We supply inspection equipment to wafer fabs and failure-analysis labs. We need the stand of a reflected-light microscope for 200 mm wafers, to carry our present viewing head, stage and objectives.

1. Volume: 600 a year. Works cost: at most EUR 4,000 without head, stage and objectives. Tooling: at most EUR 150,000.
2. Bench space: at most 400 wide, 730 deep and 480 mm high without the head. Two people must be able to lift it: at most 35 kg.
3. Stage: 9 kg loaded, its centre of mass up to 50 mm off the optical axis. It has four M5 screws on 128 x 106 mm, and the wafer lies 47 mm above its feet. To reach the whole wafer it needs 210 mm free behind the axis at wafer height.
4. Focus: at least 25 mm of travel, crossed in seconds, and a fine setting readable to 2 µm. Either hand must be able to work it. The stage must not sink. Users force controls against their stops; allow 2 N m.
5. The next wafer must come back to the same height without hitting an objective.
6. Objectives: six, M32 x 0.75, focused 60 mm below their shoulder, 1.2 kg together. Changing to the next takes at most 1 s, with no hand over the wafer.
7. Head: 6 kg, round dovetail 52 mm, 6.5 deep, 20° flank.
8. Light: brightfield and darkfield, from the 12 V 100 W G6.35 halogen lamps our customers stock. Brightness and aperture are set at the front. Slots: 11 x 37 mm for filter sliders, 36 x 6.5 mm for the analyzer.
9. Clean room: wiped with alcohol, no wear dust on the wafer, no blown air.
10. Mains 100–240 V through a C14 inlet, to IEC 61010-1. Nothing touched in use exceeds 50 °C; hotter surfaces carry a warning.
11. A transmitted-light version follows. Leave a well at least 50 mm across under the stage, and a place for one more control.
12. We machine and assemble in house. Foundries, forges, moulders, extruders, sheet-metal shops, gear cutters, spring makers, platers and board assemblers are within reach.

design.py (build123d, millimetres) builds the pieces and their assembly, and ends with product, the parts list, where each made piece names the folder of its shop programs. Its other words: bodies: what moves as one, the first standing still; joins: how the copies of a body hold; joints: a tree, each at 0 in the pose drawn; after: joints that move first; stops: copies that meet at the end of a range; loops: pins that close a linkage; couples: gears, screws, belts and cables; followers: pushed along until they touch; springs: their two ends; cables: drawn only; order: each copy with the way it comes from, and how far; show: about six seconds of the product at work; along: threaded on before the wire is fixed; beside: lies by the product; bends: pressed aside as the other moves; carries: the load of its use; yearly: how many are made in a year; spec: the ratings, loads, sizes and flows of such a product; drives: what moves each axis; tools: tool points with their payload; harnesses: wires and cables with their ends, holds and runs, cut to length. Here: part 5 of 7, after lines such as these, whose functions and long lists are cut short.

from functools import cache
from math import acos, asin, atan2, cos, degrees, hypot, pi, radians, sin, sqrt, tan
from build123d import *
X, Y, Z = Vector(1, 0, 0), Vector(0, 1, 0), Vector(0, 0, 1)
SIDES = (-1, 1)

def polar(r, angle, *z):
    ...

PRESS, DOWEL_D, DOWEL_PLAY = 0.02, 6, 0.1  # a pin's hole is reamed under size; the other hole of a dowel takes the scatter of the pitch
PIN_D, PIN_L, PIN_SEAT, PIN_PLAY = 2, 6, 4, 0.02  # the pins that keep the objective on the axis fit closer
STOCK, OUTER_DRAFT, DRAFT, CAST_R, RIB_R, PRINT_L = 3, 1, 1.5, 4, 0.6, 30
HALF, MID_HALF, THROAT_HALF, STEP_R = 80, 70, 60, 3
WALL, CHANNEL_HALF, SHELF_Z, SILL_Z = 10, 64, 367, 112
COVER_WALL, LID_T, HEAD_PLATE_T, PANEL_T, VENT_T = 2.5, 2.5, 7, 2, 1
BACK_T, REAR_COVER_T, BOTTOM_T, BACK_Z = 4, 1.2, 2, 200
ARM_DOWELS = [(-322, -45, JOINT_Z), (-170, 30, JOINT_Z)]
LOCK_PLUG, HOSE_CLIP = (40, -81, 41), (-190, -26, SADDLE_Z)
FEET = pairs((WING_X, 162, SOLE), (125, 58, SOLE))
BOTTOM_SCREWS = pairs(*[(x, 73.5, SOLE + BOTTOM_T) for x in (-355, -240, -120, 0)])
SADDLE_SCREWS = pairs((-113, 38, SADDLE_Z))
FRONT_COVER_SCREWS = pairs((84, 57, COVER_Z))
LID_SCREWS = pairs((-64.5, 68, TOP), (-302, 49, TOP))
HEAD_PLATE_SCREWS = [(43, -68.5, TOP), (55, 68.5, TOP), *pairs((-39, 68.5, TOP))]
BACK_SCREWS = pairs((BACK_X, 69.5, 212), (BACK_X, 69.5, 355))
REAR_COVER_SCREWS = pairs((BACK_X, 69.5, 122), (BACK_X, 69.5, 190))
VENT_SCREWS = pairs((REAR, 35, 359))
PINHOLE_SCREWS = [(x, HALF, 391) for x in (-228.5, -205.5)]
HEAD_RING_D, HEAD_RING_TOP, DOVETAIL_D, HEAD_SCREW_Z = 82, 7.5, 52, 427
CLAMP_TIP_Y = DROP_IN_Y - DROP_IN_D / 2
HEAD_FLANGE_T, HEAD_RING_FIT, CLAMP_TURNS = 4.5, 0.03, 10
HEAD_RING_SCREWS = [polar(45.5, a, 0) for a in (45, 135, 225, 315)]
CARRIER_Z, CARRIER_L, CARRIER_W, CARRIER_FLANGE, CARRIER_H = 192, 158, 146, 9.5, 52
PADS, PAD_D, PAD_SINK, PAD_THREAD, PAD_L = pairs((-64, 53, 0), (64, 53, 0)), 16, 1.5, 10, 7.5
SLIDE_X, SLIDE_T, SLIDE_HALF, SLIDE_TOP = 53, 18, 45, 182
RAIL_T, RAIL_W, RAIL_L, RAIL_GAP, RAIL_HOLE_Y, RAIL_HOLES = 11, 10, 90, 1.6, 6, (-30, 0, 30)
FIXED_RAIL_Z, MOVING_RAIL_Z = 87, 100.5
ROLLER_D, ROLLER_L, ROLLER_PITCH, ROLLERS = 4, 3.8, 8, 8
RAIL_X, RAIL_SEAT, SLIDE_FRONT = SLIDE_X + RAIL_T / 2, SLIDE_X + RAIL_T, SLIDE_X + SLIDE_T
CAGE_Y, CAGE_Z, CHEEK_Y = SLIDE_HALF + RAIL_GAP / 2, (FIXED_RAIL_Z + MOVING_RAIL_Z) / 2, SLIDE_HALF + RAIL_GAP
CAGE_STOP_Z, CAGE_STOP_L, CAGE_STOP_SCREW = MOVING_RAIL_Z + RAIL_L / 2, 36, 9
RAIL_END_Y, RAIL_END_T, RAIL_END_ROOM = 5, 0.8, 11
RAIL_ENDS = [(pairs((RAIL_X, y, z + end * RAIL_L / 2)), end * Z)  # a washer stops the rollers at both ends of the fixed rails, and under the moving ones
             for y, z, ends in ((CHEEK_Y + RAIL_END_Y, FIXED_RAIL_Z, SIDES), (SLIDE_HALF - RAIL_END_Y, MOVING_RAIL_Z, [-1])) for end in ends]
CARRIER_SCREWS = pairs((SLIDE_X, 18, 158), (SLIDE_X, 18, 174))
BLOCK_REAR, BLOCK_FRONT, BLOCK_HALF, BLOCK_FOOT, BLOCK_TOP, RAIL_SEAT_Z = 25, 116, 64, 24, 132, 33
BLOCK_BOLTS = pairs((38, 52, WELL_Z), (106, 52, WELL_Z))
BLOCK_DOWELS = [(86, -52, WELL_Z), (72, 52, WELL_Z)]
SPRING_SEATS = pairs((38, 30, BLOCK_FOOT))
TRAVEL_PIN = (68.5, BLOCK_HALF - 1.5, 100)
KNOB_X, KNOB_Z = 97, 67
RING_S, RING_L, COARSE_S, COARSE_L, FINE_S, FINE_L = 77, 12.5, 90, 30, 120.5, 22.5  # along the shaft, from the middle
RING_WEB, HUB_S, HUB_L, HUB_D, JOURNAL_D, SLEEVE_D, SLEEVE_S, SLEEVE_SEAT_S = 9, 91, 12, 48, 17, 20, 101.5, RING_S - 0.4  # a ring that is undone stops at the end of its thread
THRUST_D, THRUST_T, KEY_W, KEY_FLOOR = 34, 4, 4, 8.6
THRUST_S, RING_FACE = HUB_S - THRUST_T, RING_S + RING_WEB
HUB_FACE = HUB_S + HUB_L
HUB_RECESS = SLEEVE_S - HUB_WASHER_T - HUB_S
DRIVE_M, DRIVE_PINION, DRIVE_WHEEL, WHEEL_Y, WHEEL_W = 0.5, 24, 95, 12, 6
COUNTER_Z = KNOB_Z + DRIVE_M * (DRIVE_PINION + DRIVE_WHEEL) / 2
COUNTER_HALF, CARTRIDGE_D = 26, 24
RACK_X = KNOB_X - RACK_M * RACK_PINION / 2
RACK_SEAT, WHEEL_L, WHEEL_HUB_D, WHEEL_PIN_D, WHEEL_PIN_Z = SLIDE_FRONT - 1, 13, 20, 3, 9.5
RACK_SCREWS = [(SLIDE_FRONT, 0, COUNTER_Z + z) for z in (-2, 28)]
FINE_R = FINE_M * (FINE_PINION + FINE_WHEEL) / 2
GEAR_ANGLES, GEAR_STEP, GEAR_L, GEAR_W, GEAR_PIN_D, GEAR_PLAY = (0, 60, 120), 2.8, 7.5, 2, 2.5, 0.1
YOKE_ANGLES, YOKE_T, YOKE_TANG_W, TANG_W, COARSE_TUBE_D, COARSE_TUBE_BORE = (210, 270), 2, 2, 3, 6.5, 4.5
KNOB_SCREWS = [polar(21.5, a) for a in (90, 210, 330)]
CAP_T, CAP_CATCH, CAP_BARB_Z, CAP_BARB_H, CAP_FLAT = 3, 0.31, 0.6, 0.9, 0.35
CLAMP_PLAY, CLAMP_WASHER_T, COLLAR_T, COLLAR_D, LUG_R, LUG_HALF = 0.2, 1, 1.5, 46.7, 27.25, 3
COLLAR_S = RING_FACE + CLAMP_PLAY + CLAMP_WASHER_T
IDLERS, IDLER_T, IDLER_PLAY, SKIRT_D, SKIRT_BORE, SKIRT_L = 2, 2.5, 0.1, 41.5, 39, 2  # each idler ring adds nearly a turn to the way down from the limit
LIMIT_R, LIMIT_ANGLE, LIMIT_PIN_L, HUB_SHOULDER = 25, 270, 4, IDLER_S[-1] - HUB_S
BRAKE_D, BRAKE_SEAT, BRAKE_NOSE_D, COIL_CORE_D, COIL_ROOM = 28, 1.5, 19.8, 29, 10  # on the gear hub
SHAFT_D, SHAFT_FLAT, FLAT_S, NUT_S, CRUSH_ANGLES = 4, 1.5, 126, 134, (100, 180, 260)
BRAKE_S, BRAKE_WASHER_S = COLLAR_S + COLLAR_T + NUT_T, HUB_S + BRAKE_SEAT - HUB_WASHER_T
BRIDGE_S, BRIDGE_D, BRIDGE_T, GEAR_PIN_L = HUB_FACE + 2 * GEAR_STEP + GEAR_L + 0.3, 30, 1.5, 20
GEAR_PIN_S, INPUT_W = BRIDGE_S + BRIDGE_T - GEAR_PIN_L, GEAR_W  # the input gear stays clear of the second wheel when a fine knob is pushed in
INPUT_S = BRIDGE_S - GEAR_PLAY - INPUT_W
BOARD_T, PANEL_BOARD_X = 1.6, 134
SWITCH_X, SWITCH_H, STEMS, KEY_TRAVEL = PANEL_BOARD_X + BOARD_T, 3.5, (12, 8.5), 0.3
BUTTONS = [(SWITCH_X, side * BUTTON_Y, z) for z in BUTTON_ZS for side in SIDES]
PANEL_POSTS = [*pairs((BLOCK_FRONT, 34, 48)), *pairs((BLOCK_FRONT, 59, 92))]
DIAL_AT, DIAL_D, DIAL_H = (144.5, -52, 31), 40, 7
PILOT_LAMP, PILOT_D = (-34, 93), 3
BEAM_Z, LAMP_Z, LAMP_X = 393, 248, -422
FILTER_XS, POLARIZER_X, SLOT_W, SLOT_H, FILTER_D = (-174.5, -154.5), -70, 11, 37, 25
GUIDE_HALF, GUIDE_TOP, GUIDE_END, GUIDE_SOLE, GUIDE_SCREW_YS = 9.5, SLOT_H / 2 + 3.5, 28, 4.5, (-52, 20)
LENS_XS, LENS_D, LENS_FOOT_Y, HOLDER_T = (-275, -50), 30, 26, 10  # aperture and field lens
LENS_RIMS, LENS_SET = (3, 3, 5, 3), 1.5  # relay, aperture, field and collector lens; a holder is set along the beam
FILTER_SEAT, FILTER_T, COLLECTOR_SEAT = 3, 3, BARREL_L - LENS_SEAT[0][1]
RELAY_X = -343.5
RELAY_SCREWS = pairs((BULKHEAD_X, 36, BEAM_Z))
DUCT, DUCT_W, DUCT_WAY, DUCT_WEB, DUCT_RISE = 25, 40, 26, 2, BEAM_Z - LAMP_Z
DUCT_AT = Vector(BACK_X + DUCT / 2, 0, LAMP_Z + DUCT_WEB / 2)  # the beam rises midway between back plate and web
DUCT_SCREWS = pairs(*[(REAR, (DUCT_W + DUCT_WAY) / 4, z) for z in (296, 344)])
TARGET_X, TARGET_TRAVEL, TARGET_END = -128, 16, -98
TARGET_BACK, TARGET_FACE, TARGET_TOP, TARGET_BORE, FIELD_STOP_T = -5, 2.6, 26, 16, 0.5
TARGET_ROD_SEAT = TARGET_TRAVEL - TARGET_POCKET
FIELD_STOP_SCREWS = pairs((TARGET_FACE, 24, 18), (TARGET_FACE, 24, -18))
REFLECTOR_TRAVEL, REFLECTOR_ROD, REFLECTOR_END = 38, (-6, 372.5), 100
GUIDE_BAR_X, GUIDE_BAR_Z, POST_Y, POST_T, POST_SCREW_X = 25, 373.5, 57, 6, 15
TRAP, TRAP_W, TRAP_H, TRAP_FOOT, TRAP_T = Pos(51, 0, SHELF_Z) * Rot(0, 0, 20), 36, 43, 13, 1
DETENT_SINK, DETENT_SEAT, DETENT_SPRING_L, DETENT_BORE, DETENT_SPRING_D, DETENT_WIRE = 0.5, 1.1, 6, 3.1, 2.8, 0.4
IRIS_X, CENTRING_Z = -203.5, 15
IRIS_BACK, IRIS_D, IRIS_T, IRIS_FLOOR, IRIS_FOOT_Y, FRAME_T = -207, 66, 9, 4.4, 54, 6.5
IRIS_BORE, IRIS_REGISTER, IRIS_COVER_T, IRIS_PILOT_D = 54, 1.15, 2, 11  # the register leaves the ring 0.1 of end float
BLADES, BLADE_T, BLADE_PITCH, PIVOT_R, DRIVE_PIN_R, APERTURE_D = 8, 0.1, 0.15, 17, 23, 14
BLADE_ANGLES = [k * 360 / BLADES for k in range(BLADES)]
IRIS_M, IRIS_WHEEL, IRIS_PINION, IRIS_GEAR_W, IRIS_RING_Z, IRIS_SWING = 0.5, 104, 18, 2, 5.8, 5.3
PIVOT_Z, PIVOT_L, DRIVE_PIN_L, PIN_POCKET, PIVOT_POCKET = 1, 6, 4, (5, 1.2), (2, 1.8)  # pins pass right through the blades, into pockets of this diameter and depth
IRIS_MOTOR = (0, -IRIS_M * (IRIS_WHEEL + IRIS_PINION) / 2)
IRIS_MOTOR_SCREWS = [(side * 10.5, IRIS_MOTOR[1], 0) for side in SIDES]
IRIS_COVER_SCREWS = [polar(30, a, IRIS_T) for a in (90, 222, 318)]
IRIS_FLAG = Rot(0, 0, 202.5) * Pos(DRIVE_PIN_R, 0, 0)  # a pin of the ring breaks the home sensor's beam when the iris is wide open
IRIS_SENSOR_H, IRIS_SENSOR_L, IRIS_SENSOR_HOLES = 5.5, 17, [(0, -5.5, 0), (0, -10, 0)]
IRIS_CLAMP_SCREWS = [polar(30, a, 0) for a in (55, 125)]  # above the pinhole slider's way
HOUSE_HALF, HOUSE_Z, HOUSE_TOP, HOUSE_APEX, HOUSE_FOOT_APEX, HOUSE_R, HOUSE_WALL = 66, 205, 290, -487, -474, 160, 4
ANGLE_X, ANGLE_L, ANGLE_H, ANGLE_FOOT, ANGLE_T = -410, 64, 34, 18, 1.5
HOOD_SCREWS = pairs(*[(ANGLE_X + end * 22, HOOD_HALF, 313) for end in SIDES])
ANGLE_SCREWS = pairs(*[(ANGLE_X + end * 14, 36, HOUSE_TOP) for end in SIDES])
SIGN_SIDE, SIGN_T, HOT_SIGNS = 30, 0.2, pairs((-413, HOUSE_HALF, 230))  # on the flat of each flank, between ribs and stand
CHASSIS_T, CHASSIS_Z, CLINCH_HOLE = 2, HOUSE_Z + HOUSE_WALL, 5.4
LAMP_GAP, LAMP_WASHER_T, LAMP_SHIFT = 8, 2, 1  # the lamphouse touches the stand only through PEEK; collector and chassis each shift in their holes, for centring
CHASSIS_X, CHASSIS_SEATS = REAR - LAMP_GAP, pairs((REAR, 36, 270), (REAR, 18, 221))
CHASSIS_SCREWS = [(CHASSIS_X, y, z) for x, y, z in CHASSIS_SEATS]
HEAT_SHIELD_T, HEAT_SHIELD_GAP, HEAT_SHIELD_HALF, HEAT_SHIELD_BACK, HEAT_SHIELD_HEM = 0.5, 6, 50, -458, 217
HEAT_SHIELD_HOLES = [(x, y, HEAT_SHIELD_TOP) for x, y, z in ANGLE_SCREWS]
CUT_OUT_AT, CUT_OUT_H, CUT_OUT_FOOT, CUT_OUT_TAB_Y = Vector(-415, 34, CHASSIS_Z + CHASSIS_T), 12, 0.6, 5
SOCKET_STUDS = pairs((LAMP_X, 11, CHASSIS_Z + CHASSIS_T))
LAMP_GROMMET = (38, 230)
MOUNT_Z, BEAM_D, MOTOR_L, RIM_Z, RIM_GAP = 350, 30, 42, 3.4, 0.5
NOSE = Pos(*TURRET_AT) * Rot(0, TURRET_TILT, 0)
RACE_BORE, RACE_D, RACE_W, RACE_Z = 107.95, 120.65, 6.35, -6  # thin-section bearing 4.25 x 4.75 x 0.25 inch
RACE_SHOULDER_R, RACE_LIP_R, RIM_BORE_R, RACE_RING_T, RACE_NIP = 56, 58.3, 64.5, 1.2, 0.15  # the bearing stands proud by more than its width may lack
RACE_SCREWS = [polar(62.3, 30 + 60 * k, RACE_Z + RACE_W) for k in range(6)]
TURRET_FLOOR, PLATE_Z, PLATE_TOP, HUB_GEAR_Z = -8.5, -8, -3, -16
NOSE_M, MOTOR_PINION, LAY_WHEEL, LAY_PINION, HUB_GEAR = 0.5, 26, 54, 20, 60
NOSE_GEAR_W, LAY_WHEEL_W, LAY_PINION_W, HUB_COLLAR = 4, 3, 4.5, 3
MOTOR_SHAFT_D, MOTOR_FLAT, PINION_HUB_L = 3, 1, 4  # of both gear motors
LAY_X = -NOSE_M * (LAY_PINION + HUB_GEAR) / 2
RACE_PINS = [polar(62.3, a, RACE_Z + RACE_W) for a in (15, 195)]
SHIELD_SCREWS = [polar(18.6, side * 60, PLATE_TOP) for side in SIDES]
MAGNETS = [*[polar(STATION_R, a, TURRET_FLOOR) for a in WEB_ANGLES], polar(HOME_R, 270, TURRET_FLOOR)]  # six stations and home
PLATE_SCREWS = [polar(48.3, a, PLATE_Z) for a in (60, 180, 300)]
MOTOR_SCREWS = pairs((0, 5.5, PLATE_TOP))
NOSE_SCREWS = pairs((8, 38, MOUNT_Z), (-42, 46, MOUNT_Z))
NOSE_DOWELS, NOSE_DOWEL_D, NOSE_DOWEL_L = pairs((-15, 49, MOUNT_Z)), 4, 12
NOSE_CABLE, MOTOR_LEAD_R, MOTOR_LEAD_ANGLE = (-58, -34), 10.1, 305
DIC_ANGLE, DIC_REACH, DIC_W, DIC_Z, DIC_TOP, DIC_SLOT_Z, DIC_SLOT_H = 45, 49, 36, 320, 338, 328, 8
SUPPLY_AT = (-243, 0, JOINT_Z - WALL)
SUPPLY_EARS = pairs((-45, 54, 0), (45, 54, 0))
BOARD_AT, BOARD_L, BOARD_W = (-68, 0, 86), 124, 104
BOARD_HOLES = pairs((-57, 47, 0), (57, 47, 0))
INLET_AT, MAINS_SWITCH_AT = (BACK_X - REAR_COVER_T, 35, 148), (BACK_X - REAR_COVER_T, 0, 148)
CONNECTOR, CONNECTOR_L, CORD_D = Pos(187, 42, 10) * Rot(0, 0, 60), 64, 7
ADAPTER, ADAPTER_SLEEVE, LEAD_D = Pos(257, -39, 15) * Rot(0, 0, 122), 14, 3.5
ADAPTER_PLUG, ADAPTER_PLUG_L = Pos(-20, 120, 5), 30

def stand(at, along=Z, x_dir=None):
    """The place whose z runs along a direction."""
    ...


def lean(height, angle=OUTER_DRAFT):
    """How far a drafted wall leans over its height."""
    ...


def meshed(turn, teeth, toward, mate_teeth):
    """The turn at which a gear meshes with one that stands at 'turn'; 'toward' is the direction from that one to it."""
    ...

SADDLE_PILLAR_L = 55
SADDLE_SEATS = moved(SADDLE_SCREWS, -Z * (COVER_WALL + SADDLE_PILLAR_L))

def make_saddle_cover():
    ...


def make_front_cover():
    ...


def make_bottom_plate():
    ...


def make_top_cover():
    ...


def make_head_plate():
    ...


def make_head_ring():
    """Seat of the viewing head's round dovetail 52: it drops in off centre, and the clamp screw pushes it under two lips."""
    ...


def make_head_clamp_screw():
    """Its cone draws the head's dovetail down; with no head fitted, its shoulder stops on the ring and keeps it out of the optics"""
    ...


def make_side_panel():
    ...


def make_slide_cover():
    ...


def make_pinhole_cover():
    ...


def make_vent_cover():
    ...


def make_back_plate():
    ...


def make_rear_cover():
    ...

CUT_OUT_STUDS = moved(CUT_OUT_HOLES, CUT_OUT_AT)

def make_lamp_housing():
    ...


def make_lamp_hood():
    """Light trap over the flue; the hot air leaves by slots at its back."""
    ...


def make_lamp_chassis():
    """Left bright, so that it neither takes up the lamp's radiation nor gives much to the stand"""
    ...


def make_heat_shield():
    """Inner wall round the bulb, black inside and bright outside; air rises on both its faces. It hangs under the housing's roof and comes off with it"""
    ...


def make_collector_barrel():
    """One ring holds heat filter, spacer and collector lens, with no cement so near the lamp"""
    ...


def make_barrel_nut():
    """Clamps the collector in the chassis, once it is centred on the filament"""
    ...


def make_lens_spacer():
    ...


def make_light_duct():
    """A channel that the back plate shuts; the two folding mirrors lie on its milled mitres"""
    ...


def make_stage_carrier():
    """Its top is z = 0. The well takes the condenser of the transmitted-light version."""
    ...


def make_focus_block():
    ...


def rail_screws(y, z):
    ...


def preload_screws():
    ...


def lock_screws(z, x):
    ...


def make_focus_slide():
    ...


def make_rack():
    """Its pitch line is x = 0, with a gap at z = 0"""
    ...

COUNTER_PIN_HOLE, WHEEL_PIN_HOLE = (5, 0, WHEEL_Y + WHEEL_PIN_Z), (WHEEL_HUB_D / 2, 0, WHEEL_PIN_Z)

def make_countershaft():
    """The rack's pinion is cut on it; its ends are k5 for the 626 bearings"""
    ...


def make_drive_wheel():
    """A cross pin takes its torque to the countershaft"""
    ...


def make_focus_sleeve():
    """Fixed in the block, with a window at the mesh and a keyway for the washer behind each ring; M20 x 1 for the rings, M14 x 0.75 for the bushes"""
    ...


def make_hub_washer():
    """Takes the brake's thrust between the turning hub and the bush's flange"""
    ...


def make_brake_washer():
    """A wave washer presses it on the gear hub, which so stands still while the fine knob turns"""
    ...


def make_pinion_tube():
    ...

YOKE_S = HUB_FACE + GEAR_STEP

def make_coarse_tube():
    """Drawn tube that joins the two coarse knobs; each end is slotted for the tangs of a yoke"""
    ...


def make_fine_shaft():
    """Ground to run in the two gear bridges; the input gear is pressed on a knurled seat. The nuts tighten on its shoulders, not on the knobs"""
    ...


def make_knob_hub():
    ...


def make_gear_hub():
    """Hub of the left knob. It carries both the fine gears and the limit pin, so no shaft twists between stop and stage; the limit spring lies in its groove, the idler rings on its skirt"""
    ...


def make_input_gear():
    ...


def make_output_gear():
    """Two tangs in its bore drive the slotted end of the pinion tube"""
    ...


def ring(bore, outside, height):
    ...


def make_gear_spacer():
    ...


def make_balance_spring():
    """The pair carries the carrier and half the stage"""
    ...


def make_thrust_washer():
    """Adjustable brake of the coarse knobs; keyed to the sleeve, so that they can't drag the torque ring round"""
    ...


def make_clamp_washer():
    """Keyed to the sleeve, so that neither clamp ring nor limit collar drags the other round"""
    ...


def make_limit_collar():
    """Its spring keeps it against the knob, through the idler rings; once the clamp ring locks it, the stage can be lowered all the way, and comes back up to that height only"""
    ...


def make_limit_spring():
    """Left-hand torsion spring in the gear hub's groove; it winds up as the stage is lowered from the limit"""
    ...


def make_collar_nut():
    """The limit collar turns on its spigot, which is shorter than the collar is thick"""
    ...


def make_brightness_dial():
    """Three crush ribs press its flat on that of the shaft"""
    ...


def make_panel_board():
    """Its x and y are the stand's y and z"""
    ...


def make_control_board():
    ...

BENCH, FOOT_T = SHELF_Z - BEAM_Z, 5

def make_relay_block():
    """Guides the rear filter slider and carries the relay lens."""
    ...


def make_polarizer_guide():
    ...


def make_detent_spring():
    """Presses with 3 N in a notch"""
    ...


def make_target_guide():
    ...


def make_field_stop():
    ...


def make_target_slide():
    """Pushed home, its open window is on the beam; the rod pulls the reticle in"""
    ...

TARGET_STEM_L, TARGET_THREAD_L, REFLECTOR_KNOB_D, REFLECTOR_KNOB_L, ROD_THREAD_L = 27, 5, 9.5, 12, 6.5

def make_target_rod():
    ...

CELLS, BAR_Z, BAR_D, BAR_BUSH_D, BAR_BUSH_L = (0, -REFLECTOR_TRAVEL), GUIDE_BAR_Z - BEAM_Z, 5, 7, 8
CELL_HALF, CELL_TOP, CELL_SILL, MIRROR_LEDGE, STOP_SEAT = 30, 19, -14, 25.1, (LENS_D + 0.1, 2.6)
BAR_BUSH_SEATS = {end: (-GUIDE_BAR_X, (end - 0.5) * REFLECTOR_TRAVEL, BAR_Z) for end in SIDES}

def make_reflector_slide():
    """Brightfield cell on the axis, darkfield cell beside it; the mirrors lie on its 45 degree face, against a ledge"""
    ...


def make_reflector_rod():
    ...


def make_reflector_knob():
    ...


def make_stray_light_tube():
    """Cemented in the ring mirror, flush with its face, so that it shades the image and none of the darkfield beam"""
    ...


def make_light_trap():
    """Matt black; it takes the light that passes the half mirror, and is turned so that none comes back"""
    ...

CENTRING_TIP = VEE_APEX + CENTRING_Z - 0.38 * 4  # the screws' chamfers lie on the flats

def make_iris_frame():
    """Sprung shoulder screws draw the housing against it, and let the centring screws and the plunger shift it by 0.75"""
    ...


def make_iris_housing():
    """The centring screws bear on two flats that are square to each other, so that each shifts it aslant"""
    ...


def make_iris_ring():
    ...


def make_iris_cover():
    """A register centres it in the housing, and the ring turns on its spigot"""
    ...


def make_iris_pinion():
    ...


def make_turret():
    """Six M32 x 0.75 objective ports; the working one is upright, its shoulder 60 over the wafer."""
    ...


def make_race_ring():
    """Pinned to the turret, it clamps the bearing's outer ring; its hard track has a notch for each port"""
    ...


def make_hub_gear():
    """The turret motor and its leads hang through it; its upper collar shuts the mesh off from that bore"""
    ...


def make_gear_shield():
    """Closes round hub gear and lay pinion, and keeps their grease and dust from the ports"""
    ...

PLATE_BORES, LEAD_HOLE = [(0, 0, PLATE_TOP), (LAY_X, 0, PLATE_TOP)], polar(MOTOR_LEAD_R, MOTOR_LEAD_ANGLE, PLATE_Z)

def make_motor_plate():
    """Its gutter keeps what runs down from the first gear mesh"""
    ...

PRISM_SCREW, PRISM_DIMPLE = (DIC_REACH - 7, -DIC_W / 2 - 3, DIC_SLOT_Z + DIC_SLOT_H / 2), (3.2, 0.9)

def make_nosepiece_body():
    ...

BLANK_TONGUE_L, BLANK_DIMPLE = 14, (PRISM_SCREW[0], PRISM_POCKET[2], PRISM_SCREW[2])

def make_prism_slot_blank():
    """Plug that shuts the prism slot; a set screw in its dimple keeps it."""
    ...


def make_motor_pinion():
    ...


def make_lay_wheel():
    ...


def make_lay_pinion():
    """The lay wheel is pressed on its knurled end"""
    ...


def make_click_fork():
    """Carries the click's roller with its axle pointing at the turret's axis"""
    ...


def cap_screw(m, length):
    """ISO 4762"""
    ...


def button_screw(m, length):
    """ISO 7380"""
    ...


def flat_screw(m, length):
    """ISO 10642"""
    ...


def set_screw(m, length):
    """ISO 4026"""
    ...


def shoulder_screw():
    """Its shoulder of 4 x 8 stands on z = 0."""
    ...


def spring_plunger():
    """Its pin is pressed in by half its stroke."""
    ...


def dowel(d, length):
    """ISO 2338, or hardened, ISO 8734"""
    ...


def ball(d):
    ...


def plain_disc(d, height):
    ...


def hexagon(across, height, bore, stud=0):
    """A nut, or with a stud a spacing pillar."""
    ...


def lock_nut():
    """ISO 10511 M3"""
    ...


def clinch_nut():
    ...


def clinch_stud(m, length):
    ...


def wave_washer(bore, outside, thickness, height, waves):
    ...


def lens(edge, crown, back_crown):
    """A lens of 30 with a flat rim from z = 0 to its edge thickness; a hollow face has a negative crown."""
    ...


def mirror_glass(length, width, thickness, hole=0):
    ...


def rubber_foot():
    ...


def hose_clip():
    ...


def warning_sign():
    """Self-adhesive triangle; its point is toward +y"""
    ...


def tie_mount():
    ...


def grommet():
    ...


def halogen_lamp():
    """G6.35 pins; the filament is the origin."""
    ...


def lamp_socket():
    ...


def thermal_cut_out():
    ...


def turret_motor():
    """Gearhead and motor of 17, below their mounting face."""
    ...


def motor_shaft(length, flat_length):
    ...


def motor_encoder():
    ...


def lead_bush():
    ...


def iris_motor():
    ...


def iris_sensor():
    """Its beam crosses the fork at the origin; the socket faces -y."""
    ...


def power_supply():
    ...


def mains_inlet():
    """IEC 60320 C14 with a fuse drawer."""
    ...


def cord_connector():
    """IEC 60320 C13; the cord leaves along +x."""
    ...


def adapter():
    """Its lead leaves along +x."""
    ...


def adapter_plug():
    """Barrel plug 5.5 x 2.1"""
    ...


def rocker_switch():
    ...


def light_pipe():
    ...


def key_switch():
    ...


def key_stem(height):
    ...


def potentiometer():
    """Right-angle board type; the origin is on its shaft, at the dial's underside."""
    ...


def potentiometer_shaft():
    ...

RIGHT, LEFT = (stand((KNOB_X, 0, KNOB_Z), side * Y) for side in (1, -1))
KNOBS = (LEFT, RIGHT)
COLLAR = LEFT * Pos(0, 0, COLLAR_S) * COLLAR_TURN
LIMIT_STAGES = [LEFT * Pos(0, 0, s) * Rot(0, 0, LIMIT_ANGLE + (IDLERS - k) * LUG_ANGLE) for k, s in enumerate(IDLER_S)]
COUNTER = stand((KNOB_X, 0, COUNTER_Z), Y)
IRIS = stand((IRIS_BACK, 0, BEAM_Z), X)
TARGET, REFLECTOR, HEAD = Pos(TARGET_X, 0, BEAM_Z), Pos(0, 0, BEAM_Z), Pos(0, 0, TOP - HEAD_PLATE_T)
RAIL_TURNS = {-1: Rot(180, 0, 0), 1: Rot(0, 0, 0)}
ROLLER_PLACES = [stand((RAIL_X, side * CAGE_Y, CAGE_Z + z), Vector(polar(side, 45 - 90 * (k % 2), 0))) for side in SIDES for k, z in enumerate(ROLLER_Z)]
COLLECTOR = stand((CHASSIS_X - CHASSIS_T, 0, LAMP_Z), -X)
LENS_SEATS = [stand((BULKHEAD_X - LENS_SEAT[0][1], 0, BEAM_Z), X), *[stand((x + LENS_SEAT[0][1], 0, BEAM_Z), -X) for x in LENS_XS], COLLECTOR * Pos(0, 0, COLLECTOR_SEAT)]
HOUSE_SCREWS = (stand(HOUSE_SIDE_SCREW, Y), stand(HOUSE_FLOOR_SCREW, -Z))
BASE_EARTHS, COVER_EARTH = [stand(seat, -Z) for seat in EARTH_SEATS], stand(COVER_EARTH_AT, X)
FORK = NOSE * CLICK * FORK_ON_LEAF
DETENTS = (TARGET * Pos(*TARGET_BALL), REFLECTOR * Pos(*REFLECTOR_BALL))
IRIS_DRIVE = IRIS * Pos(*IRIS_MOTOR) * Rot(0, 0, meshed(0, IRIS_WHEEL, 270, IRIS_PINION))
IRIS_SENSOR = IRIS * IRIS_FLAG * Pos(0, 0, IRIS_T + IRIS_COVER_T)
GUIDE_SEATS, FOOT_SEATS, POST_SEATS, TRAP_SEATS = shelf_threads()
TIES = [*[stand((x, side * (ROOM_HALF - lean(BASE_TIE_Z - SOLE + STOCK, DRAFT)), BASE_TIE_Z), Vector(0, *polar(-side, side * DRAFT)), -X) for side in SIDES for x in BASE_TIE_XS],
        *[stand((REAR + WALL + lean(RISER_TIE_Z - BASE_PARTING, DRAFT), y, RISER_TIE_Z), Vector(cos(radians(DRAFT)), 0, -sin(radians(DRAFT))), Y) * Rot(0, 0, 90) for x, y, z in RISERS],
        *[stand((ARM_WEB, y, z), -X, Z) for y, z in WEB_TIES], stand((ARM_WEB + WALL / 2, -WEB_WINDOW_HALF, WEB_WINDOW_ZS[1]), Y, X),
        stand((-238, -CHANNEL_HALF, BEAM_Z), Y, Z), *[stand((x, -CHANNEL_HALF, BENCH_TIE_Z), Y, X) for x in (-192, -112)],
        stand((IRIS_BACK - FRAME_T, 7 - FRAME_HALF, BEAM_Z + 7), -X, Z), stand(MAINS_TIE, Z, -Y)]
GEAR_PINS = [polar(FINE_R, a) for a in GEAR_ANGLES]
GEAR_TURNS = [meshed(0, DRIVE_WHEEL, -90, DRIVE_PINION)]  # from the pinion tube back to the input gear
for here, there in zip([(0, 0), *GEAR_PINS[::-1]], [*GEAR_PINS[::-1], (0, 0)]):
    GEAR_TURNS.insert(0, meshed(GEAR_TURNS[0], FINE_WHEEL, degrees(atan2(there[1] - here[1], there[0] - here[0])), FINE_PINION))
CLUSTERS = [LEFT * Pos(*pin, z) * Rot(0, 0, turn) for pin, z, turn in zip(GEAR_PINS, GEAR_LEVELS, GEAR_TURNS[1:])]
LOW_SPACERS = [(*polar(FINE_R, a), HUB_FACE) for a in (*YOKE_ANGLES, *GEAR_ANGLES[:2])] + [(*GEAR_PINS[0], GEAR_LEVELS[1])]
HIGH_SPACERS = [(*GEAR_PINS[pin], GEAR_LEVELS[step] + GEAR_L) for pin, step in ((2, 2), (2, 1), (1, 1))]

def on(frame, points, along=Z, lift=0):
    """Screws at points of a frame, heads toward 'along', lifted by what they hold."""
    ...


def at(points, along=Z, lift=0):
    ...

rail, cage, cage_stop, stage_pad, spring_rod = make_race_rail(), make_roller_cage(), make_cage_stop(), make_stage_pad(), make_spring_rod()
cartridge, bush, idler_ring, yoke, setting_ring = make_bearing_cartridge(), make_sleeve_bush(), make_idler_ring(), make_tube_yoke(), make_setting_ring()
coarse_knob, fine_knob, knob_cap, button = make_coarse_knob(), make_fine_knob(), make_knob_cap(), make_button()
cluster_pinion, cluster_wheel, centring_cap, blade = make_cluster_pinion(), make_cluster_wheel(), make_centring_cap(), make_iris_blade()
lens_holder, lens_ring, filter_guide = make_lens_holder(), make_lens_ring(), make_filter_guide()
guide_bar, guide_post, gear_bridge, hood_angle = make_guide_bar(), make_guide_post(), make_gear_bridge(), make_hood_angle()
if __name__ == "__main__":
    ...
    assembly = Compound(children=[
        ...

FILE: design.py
        *[p * dowel(DOWEL_D, 16) for p in at(ARM_DOWELS + BLOCK_DOWELS, Z, -8)],  # Dowel
        *[p * rubber_foot() for p in at(FEET)],  # Foot
        stand(LOCK_PLUG, -Y) * set_screw(8, 10),  # Lock hole plug-1
        Pos(*HOSE_CLIP) * Pos(0, 0, lean(THROAT_HALF + HOSE_CLIP[1])) * Rot(OUTER_DRAFT, 0, 0) * hose_clip(),  # Hose clip-1
        make_bottom_plate(),  # Bottom plate-1
        *[p * button_screw(4, 8) for p in at(BOTTOM_SCREWS, -Z, BOTTOM_T)],  # Bottom screw
        make_saddle_cover(),  # Saddle cover-1
        *[p * hexagon(5.5, SADDLE_PILLAR_L, 3, 6) for p in at(SADDLE_SEATS)],  # Saddle pillar
        *[p * flat_screw(3, 8) for p in at(SADDLE_SCREWS)],  # Saddle screw
        make_front_cover(),  # Front cover-1
        *[p * flat_screw(3, 25) for p in at(FRONT_COVER_SCREWS)],  # Front cover screw
        make_top_cover(),  # Top cover-1
        *[p * flat_screw(3, 8) for p in at(LID_SCREWS[:2])],  # Top cover front screw
        *[p * flat_screw(3, 8) for p in at(LID_SCREWS[2:])],  # Top cover rear screw
        HEAD * make_head_plate(),  # Head plate-1
        *[p * cap_screw(4, 10) for p in at(HEAD_PLATE_SCREWS, Z, -4.5)],  # Head plate screw
        HEAD * make_head_ring(),  # Head ring-1
        *[p * cap_screw(3, 8) for p in on(HEAD, HEAD_RING_SCREWS, -Z, HEAD_FLANGE_T)],  # Head ring screw
        stand((0, CLAMP_TIP_Y, HEAD_SCREW_Z), -Y) * make_head_clamp_screw(),  # Head clamp screw-1
        make_side_panel(),  # Side panel-1
        *[stand((IRIS_X, -HALF, BEAM_Z + side * CENTRING_Z), -Y) * centring_cap for side in SIDES],  # Centring cap
        make_slide_cover(),  # Slide cover-1
        make_pinhole_cover(),  # Pinhole cover-1
        *[p * flat_screw(3, 8) for p in at(PINHOLE_SCREWS, Y, PANEL_T)],  # Pinhole cover screw
        make_vent_cover(),  # Vent cover-1
        *[p * button_screw(3, 6) for p in at(VENT_SCREWS, -X, 1)],  # Vent cover screw
        make_back_plate(),  # Back plate-1
        *[p * flat_screw(4, 12) for p in at(BACK_SCREWS, -X, BACK_T)],  # Back plate screw
        make_rear_cover(),  # Rear cover-1

        *[p * button_screw(4, 8) for p in at(REAR_COVER_SCREWS, -X, REAR_COVER_T)],  # Rear cover screw

        make_focus_block(),  # Focus block-1
        *[p * cap_screw(6, 16) for p in at(BLOCK_BOLTS, -Z, 5.5)],  # Block bolt
        *[Pos(RAIL_X, side * CHEEK_Y, FIXED_RAIL_Z) * RAIL_TURNS[side] * rail for side in SIDES],  # Race rail
        *[Pos(RAIL_X, side * SLIDE_HALF, MOVING_RAIL_Z) * RAIL_TURNS[-side] * rail for side in SIDES],  # Race rail
        *[p * cap_screw(3, 12) for p in at(rail_screws(CHEEK_Y + RAIL_HOLE_Y, FIXED_RAIL_Z) + rail_screws(SLIDE_HALF - RAIL_HOLE_Y, MOVING_RAIL_Z), -X, RAIL_T - 4)],  # Rail screw
        *[p * ring(3.2, 9, RAIL_END_T) for places, way in RAIL_ENDS for p in at(places, way)],  # Rail end washer
        *[p * button_screw(3, 6) for places, way in RAIL_ENDS for p in at(places, way, RAIL_END_T)],  # Rail end screw
        *[p * set_screw(4, 6) for p in at(preload_screws(), -Y, CHEEK_Y + RAIL_W + 6 - BLOCK_HALF)],  # Preload screw
        *[Pos(RAIL_X, side * CAGE_Y, CAGE_Z) * cage for side in SIDES],  # Roller cage
        *[p * Pos(0, 0, -ROLLER_L / 2) * plain_disc(ROLLER_D, ROLLER_L) for p in ROLLER_PLACES],  # Roller
        make_focus_slide(),  # Focus slide-1
        *[Pos(RAIL_X, side * SLIDE_HALF, CAGE_STOP_Z) * Rot(0, 0, 90 + 90 * side) * cage_stop for side in SIDES],  # Cage stop
        *[stand((RAIL_X, side * SLIDE_HALF, CAGE_STOP_Z + CAGE_STOP_SCREW), side * Y) * flat_screw(3, 16) for side in SIDES],  # Cage stop screw
        stand(TRAVEL_PIN, -Y) * dowel(4, 20),  # Travel pin-1
        Pos(RACK_X, 0, COUNTER_Z) * make_rack(),  # Rack-1
        *[p * cap_screw(4, 20) for p in at(RACK_SCREWS, -X, SLIDE_T - 5)],  # Rack screw
        Pos(0, 0, CARRIER_Z) * make_stage_carrier(),  # Stage carrier-1
        *[p * cap_screw(5, 20) for p in at(CARRIER_SCREWS, X, SLIDE_T - 6)],  # Carrier screw
        *[p * stage_pad for p in at(PADS, Z, CARRIER_Z - 1.5)],  # Stage pad
        *[p * spring_rod for p in at(SPRING_SEATS)],  # Spring rod
        *[p * make_balance_spring() for p in at(SPRING_SEATS)],  # Balance spring

        COUNTER * make_countershaft(),  # Countershaft-1
        COUNTER * Pos(0, 0, WHEEL_Y) * make_drive_wheel(),  # Drive wheel-1
        COUNTER * Pos(0, 0, WHEEL_Y) * stand(WHEEL_PIN_HOLE, -X) * ring(1.8, WHEEL_PIN_D + PRESS, WHEEL_HUB_D),  # Wheel pin-1
        *[stand((KNOB_X, side * COUNTER_HALF, COUNTER_Z), side * Y) * cartridge for side in SIDES],  # Bearing cartridge
        *[stand((KNOB_X, side * COUNTER_HALF, COUNTER_Z), side * Y) * ring(10.3, 19, 6) for side in SIDES],  # Countershaft bearing outer
        *[stand((KNOB_X, side * COUNTER_HALF, COUNTER_Z), side * Y) * ring(6, 10.2, 6) for side in SIDES],  # Countershaft bearing inner
        *[p * set_screw(4, 8) for p in at(lock_screws(KNOB_Z, KNOB_X + SLEEVE_D / 2) + lock_screws(COUNTER_Z, KNOB_X + CARTRIDGE_D / 2 - 0.01), X, 8)],  # Lock screw
        RIGHT * make_focus_sleeve(),  # Focus sleeve-1
        *[k * Pos(0, 0, SLEEVE_S) * bush for k in KNOBS],  # Sleeve bush
        LEFT * Rot(0, 0, GEAR_TURNS[-1]) * make_pinion_tube(),  # Pinion tube-1
        RIGHT * make_coarse_tube(),  # Coarse tube-1
        LEFT * make_fine_shaft(),  # Fine shaft-1
        *[k * Pos(0, 0, RING_S) * setting_ring for k in KNOBS],  # Setting ring
        LEFT * Pos(0, 0, COLLAR_S - CLAMP_WASHER_T) * make_clamp_washer(),  # Clamp washer-1
        COLLAR * make_limit_collar(),  # Limit collar-1
        COLLAR * make_limit_spring(),  # Limit spring-1
        LEFT * Pos(0, 0, COLLAR_S + COLLAR_T) * make_collar_nut(),  # Collar nut-1
        *[p * idler_ring for p in LIMIT_STAGES[:IDLERS]],  # Idler ring
        *[p * Pos(LIMIT_R, 0, IDLER_T - LIMIT_PIN_L) * dowel(GEAR_PIN_D, LIMIT_PIN_L) for p in LIMIT_STAGES],  # Limit pin
        LEFT * Pos(0, 0, BRAKE_S) * wave_washer(20.4, BRAKE_D, 0.4, BRAKE_WASHER_S - BRAKE_S + 0.2, 3),  # Brake wave washer-1
        LEFT * Pos(0, 0, BRAKE_WASHER_S) * make_brake_washer(),  # Brake washer-1
        LEFT * Pos(0, 0, HUB_S) * make_gear_hub(),  # Gear hub-1
        RIGHT * Pos(0, 0, RING_FACE) * wave_washer(21, THRUST_D, 0.3, THRUST_S - RING_FACE + 0.2, 3),  # Torque wave washer-1
        RIGHT * Pos(0, 0, THRUST_S) * make_thrust_washer(),  # Thrust washer-1
        RIGHT * Pos(0, 0, HUB_S) * make_knob_hub(),  # Knob hub-1
        *[k * Pos(0, 0, HUB_S + HUB_RECESS) * make_hub_washer() for k in KNOBS],  # Hub washer
        *[k * Pos(*pin, GEAR_PIN_S) * dowel(GEAR_PIN_D, GEAR_PIN_L) for k in KNOBS for pin in GEAR_PINS],  # Gear pin
        *[k * Pos(0, 0, BRIDGE_S) * gear_bridge for k in KNOBS],  # Gear bridge
        *[LEFT * Pos(*p) * make_gear_spacer() for p in LOW_SPACERS + HIGH_SPACERS],  # Gear spacer
        *[RIGHT * Pos(*p) * make_gear_spacer() for p in LOW_SPACERS[:2]],  # Gear spacer
        LEFT * Pos(0, 0, INPUT_S) * Rot(0, 0, GEAR_TURNS[0]) * make_input_gear(),  # Input gear-1
        *[p * cluster_pinion for p in CLUSTERS],  # Cluster pinion
        *[p * Pos(0, 0, GEAR_L - GEAR_W) * cluster_wheel for p in CLUSTERS],  # Cluster wheel
        LEFT * Pos(0, 0, HUB_FACE + 0.2) * Rot(0, 0, GEAR_TURNS[-1]) * make_output_gear(),  # Output gear-1
        *[k * Pos(0, 0, YOKE_S) * yoke for k in KNOBS],  # Tube yoke
        *[k * Pos(*polar(FINE_R, a, YOKE_S + YOKE_T)) * cap_screw(2.5, 10) for k in KNOBS for a in YOKE_ANGLES],  # Yoke screw
        *[k * Pos(0, 0, COARSE_S) * coarse_knob for k in KNOBS],  # Coarse knob
        *[k * Pos(*p, COARSE_S + COARSE_L) * flat_screw(2, 20) for k in KNOBS for p in KNOB_SCREWS],  # Knob screw
        *[k * Pos(0, 0, COARSE_S + COARSE_L) * ring(4.3, 9, 0.8) for k in KNOBS],  # Drag washer
        *[k * Pos(0, 0, COARSE_S + COARSE_L + 0.8) * wave_washer(4.3, 9, 0.1, 0.8, 2) for k in KNOBS],  # Drag wave washer
        *[k * Pos(0, 0, FINE_S) * fine_knob for k in KNOBS],  # Fine knob
        *[k * Pos(0, 0, NUT_S) * ring(3.2, 7, 0.5) for k in KNOBS],  # Knob washer
        *[k * Pos(0, 0, NUT_S + 0.5) * lock_nut() for k in KNOBS],  # Knob nut
        *[k * Pos(0, 0, FINE_S + FINE_L - CAP_T) * knob_cap for k in KNOBS],  # Knob cap

        *[p * hexagon(5.5, PANEL_BOARD_X - BLOCK_FRONT, 3, 6) for p in at(PANEL_POSTS, X)],  # Board pillar
        stand((PANEL_BOARD_X, 0, 0), X) * make_panel_board(),  # Panel board-1
        *[p * button_screw(3, 6) for p in at(PANEL_POSTS, X, SWITCH_X - BLOCK_FRONT)],  # Panel board screw
        *[p * key_switch() for p in at(BUTTONS[:2], X)],  # Long key switch
        *[p * key_stem(STEMS[0]) for p in at(BUTTONS[:2], X)],  # Long key stem
        *[p * key_switch() for p in at(BUTTONS[2:], X)],  # Short key switch
        *[p * key_stem(STEMS[1]) for p in at(BUTTONS[2:], X)],  # Short key stem
        *[p * button for p in at(BUTTONS[:2], X, STEMS[0] - 3) + at(BUTTONS[2:], X, STEMS[1] - 3)],  # Button
        Pos(*DIAL_AT) * potentiometer(),  # Potentiometer-1
        Pos(*DIAL_AT) * potentiometer_shaft(),  # Potentiometer shaft-1
        Pos(*DIAL_AT) * make_brightness_dial(),  # Brightness dial-1
        stand((SWITCH_X + 4.5, *PILOT_LAMP), X) * light_pipe(),  # Light pipe-1
        Pos(*BOARD_AT) * Rot(180, 0, 0) * make_control_board(),  # Control board-1
        *[p * button_screw(3, 6) for p in on(Pos(*BOARD_AT), BOARD_HOLES, -Z, BOARD_T)],  # Control board screw
        Pos(*SUPPLY_AT) * Rot(180, 0, 0) * power_supply(),  # Power supply-1
        *[p * button_screw(4, 8) for p in on(Pos(*SUPPLY_AT), SUPPLY_EARS, -Z, 1.2)],  # Supply screw
        *[p * ring(4.3, 8, 0.8) for p in (*BASE_EARTHS, COVER_EARTH)],  # Earth washer
        *[p * Pos(0, 0, 0.8) * button_screw(4, 10) for p in BASE_EARTHS],  # Earth screw
        COVER_EARTH * Pos(0, 0, -REAR_COVER_T) * clinch_stud(4, 12),  # Earth stud-1
        COVER_EARTH * Pos(0, 0, 0.8) * hexagon(7, 3.2, 4),  # Earth nut-1
        stand(INLET_AT, -X, -Y) * mains_inlet(),  # Mains inlet-1
        stand(MAINS_SWITCH_AT, -X) * rocker_switch(),  # Mains switch-1
        *[p * tie_mount() for p in TIES],  # Tie mount
        CONNECTOR * cord_connector(),  # Cord connector-1
        ADAPTER * adapter(),  # Adapter-1
        ADAPTER_PLUG * adapter_plug(),  # Adapter plug-1

        make_lamp_housing(),  # Lamp housing-1
        *[stand(p, side * Y, -side * X) * warning_sign() for side, p in zip(SIDES, HOT_SIGNS)],  # Warning sign
        *[p * button_screw(4, 10) for p in HOUSE_SCREWS],  # Lamp housing screw
        make_lamp_hood(),  # Lamp hood-1
        *[Pos(ANGLE_X, 0, 0) * Rot(0, 0, turn) * hood_angle for turn in (180, 0)],  # Hood angle
        *[p * button_screw(3, 6) for p in at(HOOD_SCREWS[::2], -Y, ANGLE_T) + at(HOOD_SCREWS[1::2], Y, ANGLE_T)],  # Hood screw
        *[p * button_screw(3, 16) for p in at(ANGLE_SCREWS, Z, ANGLE_T)],  # Hood angle screw
        *[p * ring(3.2, 7, HEAT_SHIELD_GAP) for p in at(HEAT_SHIELD_HOLES, Z)],  # Heat shield spacer
        make_heat_shield(),  # Heat shield-1
        *[p * ring(3.2, 7, 0.5) for p in at(HEAT_SHIELD_HOLES, -Z, HEAT_SHIELD_T)],  # Heat shield washer
        *[p * hexagon(5.5, 2.4, 3) for p in at(HEAT_SHIELD_HOLES, -Z, HEAT_SHIELD_T + 0.5)],  # Heat shield nut
        make_lamp_chassis(),  # Lamp chassis-1
        *[p * stand((0, 0, -HOUSE_WALL - CHASSIS_T), -Z) * clinch_nut() for p in HOUSE_SCREWS],  # Chassis nut
        *[p * ring(4.3, 12, LAMP_GAP) for p in at(CHASSIS_SEATS, -X)],  # Chassis spacer
        *[p * ring(4.3, 12, LAMP_WASHER_T) for p in at(CHASSIS_SCREWS, -X, CHASSIS_T)],  # Chassis washer
        *[p * button_screw(4, 16) for p in at(CHASSIS_SCREWS, -X, CHASSIS_T + LAMP_WASHER_T)],  # Chassis screw
        stand((CHASSIS_X, *LAMP_GROMMET), -X) * grommet(),  # Lamp grommet-1
        Pos(CUT_OUT_AT) * thermal_cut_out(),  # Thermal cut-out-1
        *[p * clinch_stud(3, 8) for p in at(CUT_OUT_STUDS, Z, -CHASSIS_T)],  # Cut-out stud
        *[p * ring(3.2, 7, 0.5) for p in at(CUT_OUT_STUDS, Z, CUT_OUT_FOOT)],  # Cut-out washer
        *[p * hexagon(5.5, 2.4, 3) for p in at(CUT_OUT_STUDS, Z, CUT_OUT_FOOT + 0.5)],  # Cut-out nut
        Pos(LAMP_X, 0, CHASSIS_Z + CHASSIS_T) * lamp_socket(),  # Lamp socket-1
        *[p * clinch_stud(3, 10) for p in at(SOCKET_STUDS, Z, -CHASSIS_T)],  # Socket stud
        *[p * ring(3.2, 7, 0.5) for p in at(SOCKET_STUDS, Z, 4)],  # Socket washer
        *[p * hexagon(5.5, 2.4, 3) for p in at(SOCKET_STUDS, Z, 4.5)],  # Socket nut
        Pos(LAMP_X, 0, LAMP_Z) * halogen_lamp(),  # Halogen lamp-1
        COLLECTOR * make_collector_barrel(),  # Collector barrel-1
        stand((CHASSIS_X, 0, LAMP_Z), X) * make_barrel_nut(),  # Barrel nut-1
        COLLECTOR * Pos(0, 0, FILTER_SEAT) * plain_disc(LENS_D, FILTER_T),  # Heat filter-1
        COLLECTOR * Pos(0, 0, FILTER_SEAT + FILTER_T) * make_lens_spacer(),  # Lens spacer-1
        LENS_SEATS[3] * lens(LENS_RIMS[3], 1.5, 7),  # Collector lens-1
        Pos(DUCT_AT) * make_light_duct(),  # Light duct-1
        *[p * flat_screw(3, 10) for p in at(DUCT_SCREWS, -X)],  # Duct screw
        *[Pos(DUCT_AT + Z * rise) * Rot(0, tilt, 0) * mirror_glass(35, 35, 2) for rise, tilt in ((0, 135), (DUCT_RISE, -45))],  # Folding mirror
        Pos(RELAY_X, 0, BEAM_Z) * make_relay_block(),  # Relay block-1
        *[p * cap_screw(4, 20) for p in at(RELAY_SCREWS, -X, 13)],  # Relay screw
        *[Pos(x, 0, BEAM_Z) * lens_holder for x in LENS_XS],  # Lens holder
        LENS_SEATS[0] * lens(LENS_RIMS[0], 0.17, 0.17),  # Relay lens-1
        LENS_SEATS[1] * lens(LENS_RIMS[1], 0.85, 0.9),  # Aperture lens-1
        LENS_SEATS[2] * lens(LENS_RIMS[2], 0.5, 1.7),  # Field lens-1
        *[p * Pos(0, 0, rim) * lens_ring for p, rim in zip(LENS_SEATS, LENS_RIMS)],  # Lens ring
        *[Pos(x, 0, BEAM_Z) * filter_guide for x in FILTER_XS],  # Filter guide
        Pos(POLARIZER_X, 0, BEAM_Z) * Rot(0, 0, 180) * make_polarizer_guide(),  # Polarizer guide-1
        *[p * cap_screw(3, 10) for p in at(GUIDE_SEATS, Z, GUIDE_SOLE) + at(FOOT_SEATS, Z, FOOT_T)],  # Bench screw

        IRIS * make_iris_frame(),  # Iris frame-1
        IRIS * make_iris_housing(),  # Iris housing-1
        *[IRIS * Pos(*polar(PIVOT_R, a, PIVOT_Z)) * dowel(1.5, PIVOT_L) for a in BLADE_ANGLES],  # Blade pivot
        *[IRIS * Pos(0, 0, IRIS_FLOOR + (k + 0.5) * BLADE_PITCH) * Rot(0, 0, a) * blade for k, a in enumerate(BLADE_ANGLES)],  # Iris blade
        IRIS * Pos(0, 0, IRIS_RING_Z) * make_iris_ring(),  # Iris ring-1
        *[IRIS * Pos(*polar(DRIVE_PIN_R, a, IRIS_RING_Z + IRIS_GEAR_W - DRIVE_PIN_L)) * dowel(1.5, DRIVE_PIN_L) for a in BLADE_ANGLES],  # Blade drive pin
        IRIS * IRIS_FLAG * Pos(0, 0, IRIS_RING_Z + 0.2) * dowel(1.5, 10),  # Iris flag pin-1
        IRIS * Pos(0, 0, IRIS_T) * make_iris_cover(),  # Iris cover-1
        *[p * cap_screw(2, 6) for p in on(IRIS, IRIS_COVER_SCREWS, Z, IRIS_COVER_T)],  # Iris cover screw
        IRIS_SENSOR * iris_sensor(),  # Iris sensor-1
        *[p * cap_screw(2, 8) for p in on(IRIS_SENSOR, IRIS_SENSOR_HOLES, Z, IRIS_SENSOR_H)],  # Iris sensor screw
        IRIS * Pos(*IRIS_MOTOR) * iris_motor(),  # Iris motor-1
        IRIS_DRIVE * Pos(0, 0, -4) * motor_shaft(IRIS_RING_Z + 6, 6.5),  # Iris motor shaft-1
        *[p * cap_screw(2, 6) for p in on(IRIS, IRIS_MOTOR_SCREWS, -Z, 1)],  # Iris motor screw
        IRIS_DRIVE * stand((0, 0, IRIS_RING_Z + IRIS_GEAR_W), -Z) * make_iris_pinion(),  # Iris pinion-1
        IRIS_DRIVE * stand((MOTOR_FLAT + 3, 0, IRIS_RING_Z - PINION_HUB_L / 2), X) * set_screw(2, 3),  # Pinion screw-1
        *[p * ring(4.3, 9, 0.8) for p in on(IRIS, IRIS_CLAMP_SCREWS, -Z, FRAME_T)],  # Iris clamp washer
        *[p * wave_washer(4.3, 9, 0.1, 0.8, 2) for p in on(IRIS, IRIS_CLAMP_SCREWS, -Z, FRAME_T + 0.8)],  # Iris wave washer
        *[p * shoulder_screw() for p in on(IRIS, IRIS_CLAMP_SCREWS, -Z)],  # Iris clamp screw

        *[IRIS * stand((CENTRING_TIP - 25, side * CENTRING_Z, IRIS_X - IRIS_BACK), -X) * cap_screw(4, 25) for side in SIDES],  # Centring screw
        IRIS * stand((IRIS_D / 2 + 15, 0, IRIS_X - IRIS_BACK), X) * spring_plunger(),  # Centring plunger-1

        TARGET * make_target_guide(),  # Target guide-1
        TARGET * make_field_stop(),  # Field stop-1
        *[p * cap_screw(2, 6) for p in on(TARGET, FIELD_STOP_SCREWS, X, FIELD_STOP_T)],  # Field stop screw
        TARGET * make_target_slide(),  # Target slide-1
        TARGET * stand((1.3, TARGET_TRAVEL, 0), X) * plain_disc(13, 1),  # Target reticle-1
        TARGET * stand((0, TARGET_ROD_SEAT, 0), -Y) * make_target_rod(),  # Target rod-1
        *[p * ball(3) for p in DETENTS],  # Detent ball
        *[p * Pos(0, 0, DETENT_SEAT) * make_detent_spring() for p in DETENTS],  # Detent spring
        *[p * Pos(0, 0, DETENT_SPRING_L + 5) * set_screw(4, 5) for p in DETENTS],  # Detent screw
        REFLECTOR * make_reflector_slide(),  # Reflector slide-1
        *[REFLECTOR * stand(seat, -end * Y) * ring(BAR_D, BAR_BUSH_D + PRESS, BAR_BUSH_L) for end, seat in BAR_BUSH_SEATS.items()],  # Guide bush
        REFLECTOR * Rot(0, 45, 0) * mirror_glass(50, 36, 1),  # Half mirror-1
        REFLECTOR * Pos(0, -REFLECTOR_TRAVEL, 0) * Rot(0, 45, 0) * mirror_glass(50, 36, 1, 20.1),  # Ring mirror-1
        REFLECTOR * Pos(0, -REFLECTOR_TRAVEL, 0) * make_stray_light_tube(),  # Stray light tube-1
        REFLECTOR * stand((STOP_SEAT[1] - CELL_HALF, CELLS[1], 0), -X) * lens(2.5, -0.5, -0.5),  # Darkfield stop-1
        *[stand((side * GUIDE_BAR_X, 0, GUIDE_BAR_Z), Y) * guide_bar for side in SIDES],  # Guide bar
        *[REFLECTOR * Rot(0, 0, turn) * Pos(0, POST_Y, 0) * guide_post for turn in (180, 0)],  # Guide post
        *[p * cap_screw(3, 20) for p in at(POST_SEATS, Z, 15)],  # Post screw
        stand((REFLECTOR_ROD[0], REFLECTOR_TRAVEL / 2, REFLECTOR_ROD[1]), Y) * make_reflector_rod(),  # Reflector rod-1
        stand((REFLECTOR_ROD[0], REFLECTOR_END - REFLECTOR_KNOB_L, REFLECTOR_ROD[1]), Y) * make_reflector_knob(),  # Reflector knob-1
        TRAP * make_light_trap(),  # Light trap-1
        *[p * button_screw(3, 6) for p in at(TRAP_SEATS, Z, TRAP_T)],  # Light trap screw

        NOSE * make_nosepiece_body(),  # Nosepiece body-1
        *[p * cap_screw(4, 20) for p in at(NOSE_SCREWS, Z, SHELF_Z - MOUNT_Z - 4.5)],  # Nosepiece screw
        *[p * dowel(NOSE_DOWEL_D, NOSE_DOWEL_L) for p in at(NOSE_DOWELS, Z, -NOSE_DOWEL_L / 2)],  # Nosepiece dowel
        Rot(0, 0, DIC_ANGLE) * make_prism_slot_blank(),  # Prism slot blank-1
        Rot(0, 0, DIC_ANGLE) * stand(Vector(BLANK_DIMPLE) + Y * (PRISM_DIMPLE[1] - 5), -Y) * set_screw(3, 5),  # Prism slot screw-1
        NOSE * make_turret(),  # Turret-1
        NOSE * Pos(0, 0, RACE_Z) * ring(114.4, RACE_D, RACE_W),  # Turret bearing outer-1
        NOSE * Pos(0, 0, RACE_Z) * ring(RACE_BORE, 114.2, RACE_W),  # Turret bearing inner-1
        NOSE * Pos(0, 0, RACE_Z + RACE_W) * make_race_ring(),  # Race ring-1
        *[p * cap_screw(2, 5) for p in on(NOSE, RACE_SCREWS, Z, RACE_RING_T)],  # Race ring screw
        *[p * dowel(PIN_D, PIN_L) for p in on(NOSE, RACE_PINS, Z, -PIN_SEAT)],  # Race ring pin
        NOSE * Pos(0, 0, HUB_GEAR_Z) * make_hub_gear(),  # Hub gear-1
        *[p * plain_disc(3, 2) for p in on(NOSE, MAGNETS, Z, -2)],  # Station magnet
        NOSE * make_motor_plate(),  # Motor plate-1
        *[p * flat_screw(3, 10) for p in on(NOSE, PLATE_SCREWS, -Z)],  # Motor plate screw
        NOSE * Pos(0, 0, PLATE_Z) * turret_motor(),  # Turret motor-1
        NOSE * Pos(0, 0, PLATE_Z - 4) * motor_shaft(17.5, 8),  # Turret motor shaft-1
        NOSE * Pos(0, 0, PLATE_Z - MOTOR_L) * Rot(0, 0, MOTOR_LEAD_ANGLE) * motor_encoder(),  # Turret encoder-1
        NOSE * Pos(*LEAD_HOLE) * lead_bush(),  # Lead bush-1
        *[p * flat_screw(2, 8) for p in on(NOSE, MOTOR_SCREWS)],  # Turret motor screw
        NOSE * Pos(0, 0, PLATE_TOP + 0.5) * make_motor_pinion(),  # Motor pinion-1
        NOSE * stand((MOTOR_FLAT + 3, 0, PLATE_TOP + 0.5 + NOSE_GEAR_W + PINION_HUB_L / 2), X) * set_screw(2, 3),  # Pinion screw-2
        NOSE * Pos(LAY_X, 0, PLATE_TOP + 0.3) * Rot(0, 0, meshed(0, MOTOR_PINION, 180, LAY_WHEEL)) * make_lay_wheel(),  # Lay wheel-1
        NOSE * Pos(LAY_X, 0, PLATE_Z - 0.1) * Rot(0, 0, meshed(0, HUB_GEAR, 180, LAY_PINION)) * make_lay_pinion(),  # Lay pinion-1
        NOSE * Pos(LAY_X, 0, PLATE_Z) * ring(4, 6, 5),  # Lay bush-1
        NOSE * Pos(0, 0, PLATE_Z) * make_gear_shield(),  # Gear shield-1
        *[p * flat_screw(2, 10) for p in on(NOSE, SHIELD_SCREWS)],  # Gear shield screw
        FORK * make_click_fork(),  # Click fork-1
